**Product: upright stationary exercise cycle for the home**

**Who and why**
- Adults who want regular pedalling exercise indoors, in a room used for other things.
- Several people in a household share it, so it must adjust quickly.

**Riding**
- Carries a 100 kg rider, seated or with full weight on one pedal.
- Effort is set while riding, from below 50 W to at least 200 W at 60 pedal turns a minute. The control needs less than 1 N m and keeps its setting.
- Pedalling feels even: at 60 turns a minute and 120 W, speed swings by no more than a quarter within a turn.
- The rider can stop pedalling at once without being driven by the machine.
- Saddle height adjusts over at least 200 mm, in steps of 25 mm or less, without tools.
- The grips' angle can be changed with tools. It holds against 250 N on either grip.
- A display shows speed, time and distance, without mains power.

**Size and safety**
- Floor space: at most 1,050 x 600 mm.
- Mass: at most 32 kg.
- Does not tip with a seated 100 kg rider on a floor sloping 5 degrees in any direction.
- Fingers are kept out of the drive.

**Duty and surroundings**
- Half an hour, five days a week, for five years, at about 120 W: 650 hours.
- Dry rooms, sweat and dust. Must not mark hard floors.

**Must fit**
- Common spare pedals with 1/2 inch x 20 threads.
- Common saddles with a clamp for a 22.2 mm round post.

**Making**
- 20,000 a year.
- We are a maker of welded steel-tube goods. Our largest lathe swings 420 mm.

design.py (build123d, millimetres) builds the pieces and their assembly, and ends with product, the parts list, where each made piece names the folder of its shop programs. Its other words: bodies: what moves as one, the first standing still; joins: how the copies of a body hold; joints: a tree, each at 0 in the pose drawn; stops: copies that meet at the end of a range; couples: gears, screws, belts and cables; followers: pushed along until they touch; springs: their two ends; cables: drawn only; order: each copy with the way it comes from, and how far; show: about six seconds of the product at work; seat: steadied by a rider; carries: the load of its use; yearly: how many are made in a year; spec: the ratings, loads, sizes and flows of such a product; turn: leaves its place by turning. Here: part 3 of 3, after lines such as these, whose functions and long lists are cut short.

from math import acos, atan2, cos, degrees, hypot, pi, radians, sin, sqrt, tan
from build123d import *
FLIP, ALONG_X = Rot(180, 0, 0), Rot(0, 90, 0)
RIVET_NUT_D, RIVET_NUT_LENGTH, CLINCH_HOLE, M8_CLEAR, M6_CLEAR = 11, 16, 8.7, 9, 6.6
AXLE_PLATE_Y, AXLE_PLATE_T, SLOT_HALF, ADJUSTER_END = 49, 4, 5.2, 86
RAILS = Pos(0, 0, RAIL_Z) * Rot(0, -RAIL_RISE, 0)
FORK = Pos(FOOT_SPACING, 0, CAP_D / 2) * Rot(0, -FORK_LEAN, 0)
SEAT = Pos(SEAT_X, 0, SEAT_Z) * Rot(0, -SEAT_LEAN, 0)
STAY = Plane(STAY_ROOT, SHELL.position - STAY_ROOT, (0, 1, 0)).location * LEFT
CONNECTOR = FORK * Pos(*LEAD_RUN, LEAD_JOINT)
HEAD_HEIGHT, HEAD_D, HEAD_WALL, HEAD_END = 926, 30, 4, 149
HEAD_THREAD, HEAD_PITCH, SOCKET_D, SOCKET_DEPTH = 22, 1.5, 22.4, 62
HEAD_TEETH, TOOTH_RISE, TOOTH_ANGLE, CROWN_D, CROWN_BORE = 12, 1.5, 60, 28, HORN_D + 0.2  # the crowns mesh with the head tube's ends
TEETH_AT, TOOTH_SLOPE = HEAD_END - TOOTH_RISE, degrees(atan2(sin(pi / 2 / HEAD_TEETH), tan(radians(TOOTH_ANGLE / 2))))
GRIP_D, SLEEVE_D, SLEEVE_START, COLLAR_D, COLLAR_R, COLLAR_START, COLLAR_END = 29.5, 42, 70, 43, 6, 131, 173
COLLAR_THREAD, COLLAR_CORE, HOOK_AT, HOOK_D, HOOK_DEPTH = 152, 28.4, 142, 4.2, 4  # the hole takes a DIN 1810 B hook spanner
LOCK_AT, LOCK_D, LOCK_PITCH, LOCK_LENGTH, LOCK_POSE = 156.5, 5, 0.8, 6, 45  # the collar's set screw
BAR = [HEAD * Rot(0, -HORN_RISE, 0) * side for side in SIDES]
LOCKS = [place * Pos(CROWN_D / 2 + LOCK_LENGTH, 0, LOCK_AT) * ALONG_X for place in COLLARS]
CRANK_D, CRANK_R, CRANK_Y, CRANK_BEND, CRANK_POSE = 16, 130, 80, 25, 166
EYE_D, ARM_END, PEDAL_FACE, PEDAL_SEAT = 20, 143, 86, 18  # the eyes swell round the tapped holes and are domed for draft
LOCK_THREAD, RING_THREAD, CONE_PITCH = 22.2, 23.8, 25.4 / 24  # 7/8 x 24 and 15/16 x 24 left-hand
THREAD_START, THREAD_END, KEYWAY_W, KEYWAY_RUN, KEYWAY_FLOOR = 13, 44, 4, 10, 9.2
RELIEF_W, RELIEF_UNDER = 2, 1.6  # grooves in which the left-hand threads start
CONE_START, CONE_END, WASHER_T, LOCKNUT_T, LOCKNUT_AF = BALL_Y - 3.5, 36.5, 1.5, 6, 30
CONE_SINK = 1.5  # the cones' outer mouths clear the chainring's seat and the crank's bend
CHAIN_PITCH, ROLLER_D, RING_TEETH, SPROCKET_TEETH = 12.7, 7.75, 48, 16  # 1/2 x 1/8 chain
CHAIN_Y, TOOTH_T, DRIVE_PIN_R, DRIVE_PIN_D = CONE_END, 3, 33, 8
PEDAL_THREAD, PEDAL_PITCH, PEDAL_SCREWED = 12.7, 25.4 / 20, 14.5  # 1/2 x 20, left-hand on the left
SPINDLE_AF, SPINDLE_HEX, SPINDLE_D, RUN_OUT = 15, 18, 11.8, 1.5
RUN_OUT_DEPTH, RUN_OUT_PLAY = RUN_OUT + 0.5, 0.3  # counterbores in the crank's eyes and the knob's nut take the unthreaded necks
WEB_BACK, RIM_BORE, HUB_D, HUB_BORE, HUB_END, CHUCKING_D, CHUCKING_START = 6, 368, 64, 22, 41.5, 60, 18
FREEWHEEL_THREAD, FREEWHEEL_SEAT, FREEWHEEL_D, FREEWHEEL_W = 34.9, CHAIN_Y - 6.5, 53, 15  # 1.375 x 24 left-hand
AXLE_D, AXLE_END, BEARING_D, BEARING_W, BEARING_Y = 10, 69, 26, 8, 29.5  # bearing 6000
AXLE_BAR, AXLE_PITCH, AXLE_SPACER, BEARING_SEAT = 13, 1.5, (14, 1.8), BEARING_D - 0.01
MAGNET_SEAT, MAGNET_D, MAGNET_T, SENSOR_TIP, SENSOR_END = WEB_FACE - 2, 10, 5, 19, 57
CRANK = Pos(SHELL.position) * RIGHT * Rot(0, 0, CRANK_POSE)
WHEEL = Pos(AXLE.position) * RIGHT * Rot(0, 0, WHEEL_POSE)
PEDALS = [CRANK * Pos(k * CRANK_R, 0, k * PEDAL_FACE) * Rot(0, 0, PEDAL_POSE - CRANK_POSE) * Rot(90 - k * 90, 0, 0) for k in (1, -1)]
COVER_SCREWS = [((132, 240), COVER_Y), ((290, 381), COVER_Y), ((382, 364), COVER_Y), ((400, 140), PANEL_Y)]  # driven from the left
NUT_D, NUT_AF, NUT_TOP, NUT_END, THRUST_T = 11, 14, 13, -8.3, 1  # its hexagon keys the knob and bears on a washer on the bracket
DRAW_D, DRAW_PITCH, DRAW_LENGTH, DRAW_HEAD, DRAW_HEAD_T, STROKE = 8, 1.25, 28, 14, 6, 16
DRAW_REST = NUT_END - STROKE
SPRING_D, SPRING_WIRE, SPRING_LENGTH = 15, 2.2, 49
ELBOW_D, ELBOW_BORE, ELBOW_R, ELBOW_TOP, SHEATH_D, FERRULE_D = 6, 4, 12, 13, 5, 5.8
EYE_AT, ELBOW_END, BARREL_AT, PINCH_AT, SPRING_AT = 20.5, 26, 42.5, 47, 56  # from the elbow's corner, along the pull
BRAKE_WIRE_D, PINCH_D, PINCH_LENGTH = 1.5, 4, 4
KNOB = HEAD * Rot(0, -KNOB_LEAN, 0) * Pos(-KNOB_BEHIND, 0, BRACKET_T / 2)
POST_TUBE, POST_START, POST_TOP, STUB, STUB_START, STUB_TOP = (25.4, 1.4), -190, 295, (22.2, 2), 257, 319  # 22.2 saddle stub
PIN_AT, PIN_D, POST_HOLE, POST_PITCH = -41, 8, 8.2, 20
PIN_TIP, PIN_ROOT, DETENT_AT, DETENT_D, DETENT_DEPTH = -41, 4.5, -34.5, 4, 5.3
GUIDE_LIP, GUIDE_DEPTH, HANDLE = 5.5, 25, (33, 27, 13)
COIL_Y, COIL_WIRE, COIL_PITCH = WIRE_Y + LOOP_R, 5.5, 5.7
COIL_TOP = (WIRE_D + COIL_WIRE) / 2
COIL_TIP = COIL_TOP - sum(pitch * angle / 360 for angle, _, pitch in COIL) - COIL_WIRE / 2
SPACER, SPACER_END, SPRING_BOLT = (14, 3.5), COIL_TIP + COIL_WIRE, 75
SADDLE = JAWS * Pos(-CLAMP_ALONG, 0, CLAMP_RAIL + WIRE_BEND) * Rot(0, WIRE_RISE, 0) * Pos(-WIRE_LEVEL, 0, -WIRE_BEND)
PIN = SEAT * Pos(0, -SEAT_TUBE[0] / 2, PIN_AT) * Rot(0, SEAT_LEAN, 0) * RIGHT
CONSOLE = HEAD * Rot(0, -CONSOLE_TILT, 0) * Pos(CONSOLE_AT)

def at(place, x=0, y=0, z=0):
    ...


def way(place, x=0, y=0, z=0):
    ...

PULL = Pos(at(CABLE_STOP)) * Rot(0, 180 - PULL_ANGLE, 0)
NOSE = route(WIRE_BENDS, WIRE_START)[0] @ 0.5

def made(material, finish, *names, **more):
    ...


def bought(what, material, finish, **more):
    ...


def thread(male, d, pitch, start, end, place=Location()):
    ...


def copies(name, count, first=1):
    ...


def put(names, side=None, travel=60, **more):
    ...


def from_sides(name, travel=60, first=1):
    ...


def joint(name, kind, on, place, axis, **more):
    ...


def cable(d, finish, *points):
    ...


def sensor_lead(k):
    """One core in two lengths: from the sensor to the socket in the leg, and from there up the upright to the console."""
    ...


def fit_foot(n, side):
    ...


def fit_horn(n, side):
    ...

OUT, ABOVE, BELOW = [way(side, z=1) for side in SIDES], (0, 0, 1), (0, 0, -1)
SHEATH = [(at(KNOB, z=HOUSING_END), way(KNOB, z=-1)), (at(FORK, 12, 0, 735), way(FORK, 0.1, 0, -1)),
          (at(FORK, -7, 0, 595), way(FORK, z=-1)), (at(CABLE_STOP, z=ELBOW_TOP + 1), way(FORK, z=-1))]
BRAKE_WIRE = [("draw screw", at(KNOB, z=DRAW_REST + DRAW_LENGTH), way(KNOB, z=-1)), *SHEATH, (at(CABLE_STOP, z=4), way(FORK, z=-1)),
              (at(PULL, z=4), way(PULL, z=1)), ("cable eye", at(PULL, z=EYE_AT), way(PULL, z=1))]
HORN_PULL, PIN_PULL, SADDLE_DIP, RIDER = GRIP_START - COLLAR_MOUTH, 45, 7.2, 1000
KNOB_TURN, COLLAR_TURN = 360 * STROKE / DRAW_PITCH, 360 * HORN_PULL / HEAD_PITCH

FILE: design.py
LOCK_TURN, LOCK_OUT = 360, 180 * (COLLAR_D - CROWN_D) / LOCK_PITCH
SEAT_DOWN, SEAT_UP = 291.6, -POST_START - GUIDE_DEPTH
HORN_TURNS = [-98, 234], [-234, 98]  # from upright to upright

product = {
    "name": "Upright exercise cycle",
    "yearly": 20000,
    "pieces": {
        **made("mild steel S235", "white paint", "Foot", "Rear foot plate", "Front foot plate", "Cover tab", "Crank shell", "Fork bridge",
               "Axle plate", "Anchor bar", "Cable elbow", "Knob bracket", "Console bracket", "Horn crown", "Chain guard", "Shell stay"),
        **made("structural steel S355", "white paint", "Right rail", "Left rail", "Seat tube", "Shell arm", "Fork leg", "Upright",
               "Right horn", "Left horn"),
        **made("mild steel S235", "white paint", "Head tube",
               threads=[thread(True, HEAD_D, HEAD_PITCH, k * HEAD_END, k * (HEAD_END - HEAD_THREAD)) for k in (1, -1)]),
        **made("structural steel S355", "chrome", "Seat post", "Post stub"),
        **made("structural steel S355", "zinc steel", "Chainring", "Axle spacer", "Saddle pan"),
        **made("mild steel S235", "zinc steel", "Spring spacer"),
        **made("steel DC01", "zinc steel", "Nose clip", "Stirrup"),
        **made("bolt steel 23MnB4", "blackened steel", "Axle",
               threads=[thread(True, AXLE_D, AXLE_PITCH, k * AXLE_END, k * AXLE_PLATE_Y) for k in (1, -1)]),

        # The threads of the fixed cone, the left spindle and the freewheel are left-hand
        **made("alloy steel 42CrMo4", "chrome", "Crank", threads=[
            thread(True, LOCK_THREAD, CONE_PITCH, THREAD_END, THREAD_START),
            thread(True, RING_THREAD, CONE_PITCH, -THREAD_START, RELIEF_W + 0.5 - CHAIN_Y),
            *[thread(False, PEDAL_THREAD, PEDAL_PITCH, k * (PEDAL_FACE - RUN_OUT_DEPTH), k * (CRANK_Y - EYE_D / 2), Pos(k * CRANK_R, 0))
              for k in (1, -1)]]),
        **made("case-hardening steel 16MnCr5", "blackened steel", "Fixed cone",
               threads=[thread(False, RING_THREAD, CONE_PITCH, CONE_START, CONE_END - CONE_SINK)]),
        **made("case-hardening steel 16MnCr5", "blackened steel", "Adjusting cone",
               threads=[thread(False, LOCK_THREAD, CONE_PITCH, CONE_START, CONE_END - CONE_SINK)]),
        **made("cold-heading steel C10C", "zinc steel", "Locknut", threads=[thread(False, LOCK_THREAD, CONE_PITCH, 0, LOCKNUT_T)]),
        **made("bolt steel 23MnB4", "zinc steel", "Right spindle", "Left spindle",
               threads=[thread(True, PEDAL_THREAD, PEDAL_PITCH, -RUN_OUT, -PEDAL_SCREWED)]),
        **made("cold-heading steel C10C", "zinc steel", "Seat pin"),
        **made("cold-heading steel C10C", "zinc steel", "Draw screw", threads=[thread(True, DRAW_D, DRAW_PITCH, RUN_OUT, DRAW_LENGTH)]),
        **made("brass C360", "brass", "Knob nut", threads=[thread(False, DRAW_D, DRAW_PITCH, NUT_END + RUN_OUT_DEPTH, NUT_TOP)]),
        **made("aluminium 6061-T6", "aluminium", "Collar", threads=[
            thread(False, HEAD_D, HEAD_PITCH, COLLAR_START, COLLAR_THREAD),
            thread(False, LOCK_D, LOCK_PITCH, COLLAR_D / 2, COLLAR_CORE / 2, Pos(0, 0, LOCK_AT) * ALONG_X)]),
        **made("cast iron", "light grey paint", "Flywheel",
               threads=[thread(True, FREEWHEEL_THREAD, CONE_PITCH, -HUB_END, -FREEWHEEL_SEAT - RELIEF_W)]),
        **made("spring steel", "zinc steel", "Saddle rail", "Saddle spring", "Brake spring"),
        **made("stainless steel 304", "stainless steel", "Strap link"),
        **made("ABS", "#e6e6e2 plastic", "Right cover", "Left cover", "Cover hatch", "Console case", "Console base", "Battery door"),
        **made("ABS", "#8e9194 plastic", "Knob"),
        **made("PA6", "#8e9194 plastic", "Knob housing", "Guide sleeve", "Post glide", "Pin handle"),
        **made("PP", "#8e9194 plastic", "Pedal"),
        **made("rubber EPDM", "#8e9194 plastic", "Foot cap", "Pedal cap", "End plug"),
        **made("foam", "#a9abad plastic", "Saddle pad", "Head sleeve"),  # integral-skin polyurethane
        **made("silicone", "#8e9194 plastic", "Keypad"),
        **made("fabric", "#55585b plastic", "Strap", flexible=True),  # polyester webbing
        **made("FR4", "green plastic", "Board"),
        **{name: {"bought": size} for name, size in {
            "Frame washer": "ISO7089 M8", "Inner ring": "BEARING 6000", "Outer ring": "BEARING 6000", "Adjuster nut": "ISO7040 M6",
            "Guard nut": "CLINCH M6", "Magnet": "MAGNET 10x5", "Sensor nut": "ISO4035 M8", "Cover screw": "TAPPING 4.2x16",
            "Clamp bolt": "ISO4017 M8x70", "Clamp washer": "ISO7089 M8", "Clamp nut": "ISO7040 M8", "Spring nut": "CLINCH M6",
            "Rivet": "RIVET 4x5", "Cell": "CELL AAA", "Console screw": "TAPPING 2.9x9.5", "Hatch screw": "TAPPING 2.9x9.5",
            "Axle washer": "ISO7089 M10"}.items()},
        **{name: {"bought": f"{size} with locking patch"} for name, size in {
            "Frame screw": "ISO7380 M8x20", "Lock screw": "ISO4026 M5x6", "Guard screw": "ISO7380 M6x10", "Tab screw": "ISO7045 M4x8",
            "Housing screw": "ISO7045 M4x8", "Pinch screw": "ISO4026 M4x4"}.items()},
        **dict.fromkeys(["Right grip", "Left grip"], bought("foam grip tube for a 22.2 bar", "foam", "#a9abad plastic")),
        **dict.fromkeys(["Detent body", "Detent ball"], bought("press-in ball plunger 4 x 5", "stainless steel", "stainless steel")),
        **dict.fromkeys(["Lead socket", "Lead plug"], bought("two-pole wire-to-wire connector, 1.25 pitch", "PA6", "white plastic")),
        "Rivet nut": bought("rivet nut M8 with a small countersunk head", "steel", "zinc steel",
                            threads=[thread(False, 8, 1.25, 0, -RIVET_NUT_LENGTH)]),
        "Axle nut": bought("serrated flange nut DIN 6923 M10", "steel", "zinc steel", threads=[thread(False, AXLE_D, AXLE_PITCH, 0, 10)]),
        "Pedal washer": bought("washer ISO 7092 M8", "steel", "zinc steel"),
        "Pedal clip": bought("circlip DIN 471 8 x 0.8", "spring steel", "blackened steel"),
        "Spring bolt": bought("flange bolt DIN 6921 M6 x 75 with locking patch", "steel", "zinc steel",
                              threads=[thread(True, 6, 1, 18 - SPRING_BOLT, -SPRING_BOLT)]),
        "Thrust washer": bought("shim washer DIN 988 11 x 17 x 1", "steel", "steel"),
        "Snap ring": bought("flat snap ring SW 11", "spring steel", "blackened steel"),
        "Stub plug": bought("ribbed plug for a 22.2 x 2 tube", "rubber", "black rubber"),
        "Glide pin": bought("spring pin ISO 8752 4 x 26", "spring steel", "blackened steel"),
        "Drive pin": bought("spring pin ISO 8752 8 x 12", "spring steel", "blackened steel"),
        "Bearing cup": bought("hardened cup of a one-piece crank bearing set, 51.3", "steel", "chrome"),
        "Ball retainer": bought("ball retainer size 66", "steel", "steel"),
        "Keyed washer": bought("keyed washer 7/8", "steel", "zinc steel"),
        "Sprocket": bought("left-drive freewheel, 16 teeth, 1/2 x 1/8, thread 1.375 x 24 left-hand", "steel", "blackened steel",
                           threads=[thread(False, FREEWHEEL_THREAD, CONE_PITCH, -FREEWHEEL_SEAT, -FREEWHEEL_SEAT - FREEWHEEL_W)]),
        "Chain": bought("roller chain 1/2 x 1/8, 94 links", "steel", "blackened steel"),
        "Chain adjuster": bought("chain adjuster, M6 eye bolt for a 10 mm axle", "steel", "zinc steel",
                                 threads=[thread(True, 6, 1, 40, ADJUSTER_END, ALONG_X)]),
        "Sensor": bought("reed switch in an M8 barrel, 10 mA", "PA6", "black plastic", threads=[thread(True, 8, 1.25, SENSOR_TIP, SENSOR_END)]),
        "Sensor plug": bought("3.5 mm mono plug with strain relief, moulded on the lead", "PVC", "black plastic"),
        "Sensor jack": bought("3.5 mm mono jack, upright, with solder pins", "PA6", "black plastic"),
        "Grommet": bought("split rubber grommet for a 10 mm hole", "rubber", "black rubber"),
        "Ferrule": bought("ferrule with a liner nose for a 5 mm cable sheath", "PA6", "black plastic", flexible=True),
        "Cable nipple": bought("pear nipple, cast on a 1.5 mm brake wire", "zinc", "zinc steel"),
        "Cable eye": bought("screw-on eye for a 1.5 mm wire", "steel", "zinc steel",
                            threads=[thread(False, PINCH_D, 0.7, -4.5, 0, Pos(0, 0, PINCH_AT) * ALONG_X)]),
        "Buckle": bought("cam buckle clip for 20 mm webbing", "steel", "zinc steel"),
        "Saddle clamp": bought("serrated saddle clamp 22.2", "steel", "zinc steel"),
        "Clamp jaw": bought("serrated saddle clamp jaw for 8 mm rails", "steel", "zinc steel"),
        "Display": bought("segment LCD module, I2C, 3 V", "glass", "#9fae9b plastic", grams=8),
        "Cell holder": bought("holder for two AAA cells, with solder pins and an adhesive back", "PP", "black plastic"),
    },
    "bodies": {
        "frame": [],  # it takes in the chain, which runs, and the strap, which tightens
        "crank": ["Crank-1", "Drive pin-1", "Chainring-1", "Fixed cone-1", "Adjusting cone-1", "Keyed washer-1", "Locknut-1", "Right spindle-1",
                  "Left spindle-1", *copies("Pedal washer", 2), *copies("Pedal clip", 2),
                  *copies("Ball retainer", 2)],  # the retainers roll round at 0.4 of the crank's speed
        "right pedal": ["Pedal-1", "Pedal cap-1"], "left pedal": ["Pedal-2", "Pedal cap-2"],
        # The freewheel's pawls are engaged; when the pedals stop, the flywheel runs on inside its sprocket
        "flywheel": ["Flywheel-1", "Sprocket-1", "Magnet-1", *copies("Outer ring", 2)],
        "knob": ["Knob-1", "Knob nut-1", "Snap ring-1"], "draw screw": ["Draw screw-1", "Cable nipple-1"],
        "cable eye": ["Cable eye-1", "Pinch screw-1"], "connector": ["Lead socket-1", "Lead plug-1"],
        "right collar": ["Collar-1"], "left collar": ["Collar-2"], "right lock": ["Lock screw-1"], "left lock": ["Lock screw-2"],
        "right horn": ["Right horn-1", "Right grip-1", "Horn crown-1", "End plug-1"],
        "left horn": ["Left horn-1", "Left grip-1", "Horn crown-2", "End plug-2"],
        "pin": ["Seat pin-1", "Pin handle-1", "Detent body-1"], "detent": ["Detent ball-1"],
        "post": ["Seat post-1", "Post stub-1", "Stub plug-1", "Post glide-1", "Glide pin-1", "Saddle clamp-1", "Clamp bolt-1", "Clamp nut-1",
                 "Saddle rail-1", *copies("Clamp jaw", 2), *copies("Clamp washer", 2), *copies("Saddle spring", 2)],
        "saddle": ["Saddle pan-1", "Saddle pad-1", "Nose clip-1", "Stirrup-1", *copies("Rivet", 4),
                   *[c for name in ("Spring spacer", "Spring bolt", "Spring nut") for c in copies(name, 2)]],
    },
    "joins": [
        # MIG welds
        *[[f"{side} rail-1", other, "weld"] for side, k in (("Right", 1), ("Left", 2))
          for other in ("Rear foot plate-1", "Seat tube-1", "Shell stay-1", "Anchor bar-1", f"Fork leg-{k}")],
        *[[f"Fork leg-{k}", other, "weld"] for k in (1, 2) for other in ("Front foot plate-1", "Fork bridge-1", f"Axle plate-{k}")],
        *[["Head tube-1", other, "weld"] for other in ("Upright-1", "Upright-2", "Knob bracket-1", "Console bracket-1")],
        ["Shell arm-1", "Seat tube-1", "weld"], ["Shell arm-1", "Crank shell-1", "weld"], ["Post stub-1", "Seat post-1", "weld"],
        ["Cable elbow-1", "Fork bridge-1", "weld"], ["Cover tab-1", "Seat tube-1", "weld"], ["Shell stay-1", "Crank shell-1", "weld"],
        ["Horn crown-1", "Right horn-1", "solder"], ["Horn crown-2", "Left horn-1", "solder"],  # silver brazed
        *[[f"Rivet nut-{k + 1}", ("Foot-1", "Foot-2", "Upright-1", "Upright-2")[k // 2], "crimp"] for k in range(8)],
        *[[f"Foot cap-{k + 1}", f"Foot-{k // 2 + 1}", "press"] for k in range(4)],
        *[join for side, k in (("Right", 1), ("Left", 2)) for join in (
            [f"Head sleeve-{k}", "Head tube-1", "press"], [f"{side} grip-1", f"{side} horn-1", "press"],
            [f"Spring nut-{k}", "Saddle pan-1", "press"],
            [f"End plug-{k}", f"{side} horn-1", "press"], [f"Bearing cup-{k}", "Crank shell-1", "press"], [f"Outer ring-{k}", "Flywheel-1", "press"],
            [f"Pedal clip-{k}", f"{side} spindle-1", "snap"], [f"Pedal cap-{k}", f"Pedal-{k}", "press"],
            [f"Clamp jaw-{k}", "Saddle rail-1", "clamp"])],
        ["Drive pin-1", "Crank-1", "press"], ["Drive pin-1", "Chainring-1", "press"], ["Magnet-1", "Flywheel-1", "glue"],
        ["Knob nut-1", "Knob-1", "press"], ["Snap ring-1", "Knob nut-1", "snap"],
        ["Guard nut-1", "Chain guard-1", "press"], ["Stub plug-1", "Post stub-1", "press"], ["Buckle-1", "Strap-1", "clamp"],
        ["Strap-1", "Strap link-1", "tie"], ["Strap-1", "Anchor bar-1", "tie"],  # a sewn loop and a buckled one
        ["Cable nipple-1", "Draw screw-1", "rests"], ["Ferrule-1", "Cable elbow-1", "rests"],  # seated by the wire's pull, not by weight
        ["Guide sleeve-1", "Seat tube-1", "snap"], ["Glide pin-1", "Seat post-1", "press"], ["Saddle clamp-1", "Post stub-1", "clamp"],
        ["Pin handle-1", "Seat pin-1", "overmould"], ["Detent body-1", "Seat pin-1", "press"], ["Saddle pad-1", "Saddle pan-1", "glue"],
        ["Display-1", "Board-1", "solder"], ["Cell holder-1", "Board-1", "solder"], ["Sensor jack-1", "Board-1", "solder"],
        ["Sensor plug-1", "Sensor jack-1", "snap"],
    ],
    "joints": [
        joint("crank", "hinge", "frame", CRANK, OUT[1]),
        joint("flywheel", "hinge", "frame", WHEEL, OUT[1]),  # with its nuts eased, the axle also goes 5 forward to tighten the chain
        *[j for k, side, pedal, bar, lock, turn in zip((1, 2), ("right", "left"), PEDALS, BAR, LOCKS, HORN_TURNS) for j in (
            joint(f"{side} pedal", "hinge", "crank", pedal * Pos(0, 0, 50), OUT[1]),
            # Unscrewed further, a collar meets the grip and takes its horn off with it
            joint(f"{side} collar", "screw", "frame", bar * Pos(0, 0, TEETH_AT), way(bar, z=1), pitch=HEAD_PITCH,
                  range=[0, COLLAR_TURN], after={f"{side} lock": LOCK_TURN}, holds_by=[f"Collar-{k}", f"Horn crown-{k}"]),
            joint(f"{side} lock", "screw", f"{side} collar", lock, way(lock, z=1), pitch=LOCK_PITCH, range=[0, LOCK_OUT], comes_out=True,
                  holds_by=[f"Lock screw-{k}", f"Horn crown-{k}"]),
            joint(f"{side} horn", "turn-slide", "frame", bar * Pos(0, 0, TEETH_AT), way(bar, z=1), range={"slide": [0, HORN_PULL], "turn": turn},
                  after={f"{side} lock": LOCK_TURN, f"{side} collar": COLLAR_TURN, f"{side} horn.slide": HORN_PULL},
                  holds_by=[f"Horn crown-{k}", "Head tube-1"]))],
        joint("knob", "hinge", "frame", KNOB, way(KNOB, z=-1), range=[0, KNOB_TURN], holds_by=["Knob nut-1", "Draw screw-1"]),
        joint("draw screw", "slide", "frame", KNOB * Pos(0, 0, DRAW_REST), way(KNOB, z=1), range=[0, STROKE]),
        joint("cable eye", "slide", "frame", PULL * Pos(0, 0, EYE_AT), way(PULL, z=-1), range=[0, STROKE]),
        joint("connector", "hinge", "frame", CONNECTOR, way(FORK, z=1), slack=True),  # it hangs on its leads inside the leg
        joint("pin", "slide", "frame", PIN, OUT[0], range=[0, PIN_PULL], comes_out=True, holds_by=["Detent ball-1", "Seat tube-1"]),
        joint("detent", "slide", "pin", PIN * Pos(0, 0, DETENT_AT), way(PIN, x=1), range=[-0.8, 0]),
        joint("post", "slide", "frame", SEAT, way(SEAT, z=1), range=[-SEAT_DOWN, SEAT_UP], after={"pin": PIN_PULL},
              holds_by=["Seat pin-1", "Seat post-1"]),
        # With its nut eased, the clamp also lets the saddle tilt and slide
        joint("saddle", "hinge", "post", SADDLE * Pos(NOSE), OUT[0], range=[0, SADDLE_DIP], holds_by="load"),
    ],
    "stops": [
        {"joint": "draw screw", "at": 0, "between": ["Draw screw-1", "Knob housing-1"]},
        {"joint": "draw screw", "at": STROKE, "between": ["Draw screw-1", "Knob nut-1"]},
        {"joint": "post", "at": SEAT_UP, "between": ["Post glide-1", "Guide sleeve-1"]},
        {"joint": "post", "at": -SEAT_DOWN, "between": ["Saddle clamp-1", "Guide sleeve-1"]},
        {"joint": "pin", "at": 0, "between": ["Pin handle-1", "Seat tube-1"]},
        {"joint": "saddle", "at": 0, "between": ["Stirrup-1", "Saddle rail-1"]},
    ],
    "couples": [
        {"follows": "flywheel", "drive": "crank", "ratio": RING_TEETH / SPROCKET_TEETH, "between": ["Sprocket-1", "Chainring-1"], "belt": "Chain-1"},
        {"follows": "draw screw", "drive": "knob", "ratio": DRAW_PITCH / 360, "between": ["Draw screw-1", "Knob nut-1"]},
        {"follows": "cable eye", "drive": "draw screw", "ratio": 1, "cable": True},
    ],
    "followers": [{"joint": "detent", "between": ["Detent ball-1", "Seat tube-1", "Seat post-1"], "toward": 1}],

    "springs": [
        # The brake spring's still end hooks into the strap's link
        {"copy": "Brake spring-1", "from": ["frame", at(PULL, z=SPRING_AT + SPRING_LENGTH)], "to": ["cable eye", at(PULL, z=SPRING_AT)]},
        *[{"copy": f"Saddle spring-{k}", "from": ["post", at(SADDLE, 0, y, COIL_TOP)], "to": ["saddle", at(SADDLE, 0, y, COIL_TIP)]}
          for k, y in ((1, -COIL_Y), (2, COIL_Y))],
    ],

    "cables": [
        cable(SHEATH_D, "#55585b plastic", *SHEATH),
        cable(BRAKE_WIRE_D, "steel", *BRAKE_WIRE),
        *[cable(1.2, "black rubber", *length) for k in (-1, 1) for length in sensor_lead(k)],
    ],
    "order": [
        # Frame and feet
        put("Seat tube-1"), put(["Shell arm-1", "Cover tab-1"], way(SEAT, x=1)), put("Crank shell-1", way(SEAT, x=1)),
        put("Right rail-1", OUT[0]), put("Left rail-1", OUT[1]), put("Shell stay-1", way(STAY, z=1)),
        put("Rear foot plate-1", way(RAILS, x=-1)), put("Anchor bar-1", ABOVE), put(copies("Fork leg", 2), way(FORK, x=1)),
        put("Front foot plate-1", way(FORK, z=-1)),
        put("Fork bridge-1", way(FORK, z=1)), put("Cable elbow-1", way(FORK, z=-1)), put(copies("Axle plate", 2), way(FORK, x=-1)),
        *fit_foot(1, way(RAILS, x=-1)), *fit_foot(2, way(FORK, z=-1)),
        # Drive
        *from_sides("Bearing cup"),
        {"group": "crank", "steps": [put("Crank-1"), put("Chainring-1", along="Crank-1"), put("Drive pin-1", OUT[0], 30),
                                     *[put(name, along="Crank-1") for name in ("Fixed cone-1", "Ball retainer-2")]]},
        put("@crank", along="Crank shell-1"),  # from the left, right arm ahead
        *[put(name, along="Crank-1") for name in ("Ball retainer-1", "Adjusting cone-1", "Keyed washer-1", "Locknut-1")],
        {"group": "wheel", "steps": [put("Flywheel-1"), put("Axle-1", OUT[0], 120),
                                     *[put([f"Inner ring-{k + 1}", f"Outer ring-{k + 1}"], side) for k, side in enumerate(OUT)],
                                     put("Sprocket-1", OUT[1]), put("Magnet-1", OUT[0]),
                                     *from_sides("Axle spacer"), *from_sides("Axle washer"), *from_sides("Chain adjuster")]},
        put("@wheel", path=[way(FORK, x=-50), way(FORK, -85, 0, 133), way(FORK, -30, 0, 80), way(FORK, z=330)]),
        {"group": "guard", "steps": [put("Chain guard-1"), put("Guard nut-1", OUT[0])]},
        put("@guard", path=[way(FORK, -10, 0, 120), way(FORK, -10, 0, 10), way(FORK, x=-50), way(FORK, y=90)]), put("Guard screw-1", OUT[1]),
        put("Chain-1", in_place="wound"),  # laid round both sprockets and closed by its clip link
        put(copies("Adjuster nut", 2), way(FORK, x=1)), *from_sides("Axle nut"), put("Sensor nut-1", way(FORK, x=-1), 30),
        put("Sensor-1", OUT[0]), put("Sensor nut-2", OUT[0]),
        # Stand and brake
        {"group": "wire", "steps": [put("Draw screw-1"), put("Cable nipple-1", way(KNOB, z=1))]},
        {"group": "stand", "steps": [put("Head tube-1"), put(copies("Upright", 2), way(FORK, z=-1)), put("Knob bracket-1", way(KNOB, x=-1)),
                                     put("Console bracket-1", way(CONSOLE, x=1)),
                                     put(copies("Rivet nut", 4, 5), way(FORK, x=1)),
                                     *[put(name, way(KNOB, z=1)) for name in ("Thrust washer-1", "Knob nut-1", "Knob-1")],
                                     *[put(names, way(KNOB, z=-1))
                                       for names in ("Snap ring-1", "@wire", "Knob housing-1", copies("Housing screw", 2))],
                                     *from_sides("Head sleeve", 90)]},
        # Both leads go in by the side holes, connector first, and are joined above the leg; the split grommets follow
        put(["Lead socket-1", "Lead plug-1"], way(FORK, z=1), 250),
        put("@stand", way(FORK, z=1), 220), put(copies("Frame washer", 4, 5), way(FORK, x=1)), put(copies("Frame screw", 4, 5), way(FORK, x=1)),
        put("Grommet-1", way(FORK, x=-1), 15), put("Grommet-2", way(FORK, x=1), 15),
        # The wire's plain end runs down through draw screw, housing, sheath and ferrule into the eye
        put("Ferrule-1", way(FORK, z=1)), put("Cable eye-1", way(PULL, z=1), 20), put(["Pinch screw-1", "Strap link-1"], way(PULL, x=-1)),
        put("Strap-1", in_place="wound"), put("Buckle-1", along="Strap-1"),  # it comes sewn to its link, and is laid in the track
        put("Brake spring-1", way(PULL, x=-1)),
        # Covers, pedals, horns and console
        put("Right cover-1", along="Crank-1"), put("Left cover-1", OUT[1], 140),
        put("Cover hatch-1", path=[way(CRANK, x=-12), way(CRANK, y=50), OUT[1] * 40]), put(copies("Hatch screw", 4), OUT[1]),
        put(["Tab screw-1", *copies("Cover screw", len(COVER_SCREWS))], OUT[1], 100),
        put("Right spindle-1", OUT[0]), put("Left spindle-1", OUT[1]), *from_sides("Pedal", 100), *from_sides("Pedal washer"),
        *from_sides("Pedal clip"), *from_sides("Pedal cap"), *fit_horn(1, "Right"), *fit_horn(2, "Left"),
        {"group": "board", "steps": [put("Board-1"), put("Display-1", way(CONSOLE, z=1)),
                                     put(["Cell holder-1", "Sensor jack-1"], way(CONSOLE, z=-1))]},
        {"group": "console", "steps": [put("Console case-1"), *[put(names, way(CONSOLE, z=-1)) for names in (
            "Keypad-1", "@board", "Console base-1", copies("Cell", 2), "Battery door-1", copies("Console screw", 6))]]},
        put("@console", way(CONSOLE, z=1)), put([*copies("Console screw", 4, 7), "Sensor plug-1"], way(CONSOLE, z=-1), 25),
        # Seat
        {"group": "post", "steps": [put("Seat post-1"), put("Post stub-1", way(SEAT, z=1)), put("Guide sleeve-1", way(SEAT, z=-1), 220),
                                    put("Post glide-1", way(SEAT, z=-1)), put("Glide pin-1", OUT[0], 30), put("Stub plug-1", way(SEAT, z=1))]},
        put("@post", way(SEAT, z=1), 220),
        {"group": "pin", "steps": [put("Seat pin-1"), put("Pin handle-1", OUT[0])]}, put("@pin", OUT[0]),
        put(["Detent body-1", "Detent ball-1"], way(PIN, x=1)),  # pressed into the pin beforehand; the ball gives way in the holes
        {"group": "pan", "steps": [put("Saddle pan-1"), put(copies("Spring nut", 2), ABOVE)]},
        {"group": "saddle", "steps": [put("Saddle rail-1"), put("Saddle clamp-1", BELOW),
                                      *[put(f"Clamp jaw-{k}", path=[side * 8, (0, 0, -30)]) for k, side in enumerate(OUT, 1)],
                                      *from_sides("Clamp washer"), put("Clamp bolt-1", OUT[0], 80), put("Clamp nut-1", OUT[1]),
                                      put(copies("Saddle spring", 2), ABOVE), put(copies("Spring spacer", 2), ABOVE),
                                      put("@pan", ABOVE), put(["Nose clip-1", "Stirrup-1"], BELOW), put(copies("Rivet", 4), ABOVE),
                                      put(copies("Spring bolt", 2), BELOW, 90), put("Saddle pad-1", ABOVE)]},
        put("@saddle", way(SEAT, z=1), 80),
    ],
    "show": [
        {"move": {"crank": 360, "right pedal": -360, "left pedal": -360}, "seconds": 1.5, "steady": True},
        {"move": {"crank": 720, "right pedal": -720, "left pedal": -720, "knob": KNOB_TURN / 2}, "seconds": 2, "steady": True},
        {"move": {"pin": PIN_PULL}, "seconds": 0.6}, {"move": {"post": -6 * POST_PITCH}, "seconds": 1.2}, {"move": {"pin": 0}, "seconds": 0.6},
    ],
    "carries": [{"on": ["Saddle pad-1"], "newtons": RIDER}],
    "seat": "Saddle pad-1",
    "spec": {
        "size": [920, 505, 1140], "grams": 29400, "volts": 3,
        # 10.6 N m on the flywheel takes 200 W at 60 turns of the crank a minute
        "work": [{"drive": "crank", "by": "foot", "out": "flywheel", "travel": 360 * RING_TEETH / SPROCKET_TEETH, "newtons": 10600},
                 {"drive": "knob", "by": "hand", "out": "cable eye", "travel": STROKE}],
        "loads": [{"on": "Saddle pad-1", "newtons": RIDER}, {"on": "Pedal-1", "newtons": RIDER}, {"on": "Right horn-1", "newtons": 250},
                  {"joint": "knob", "newton_metres": 2.5}],
    },
}
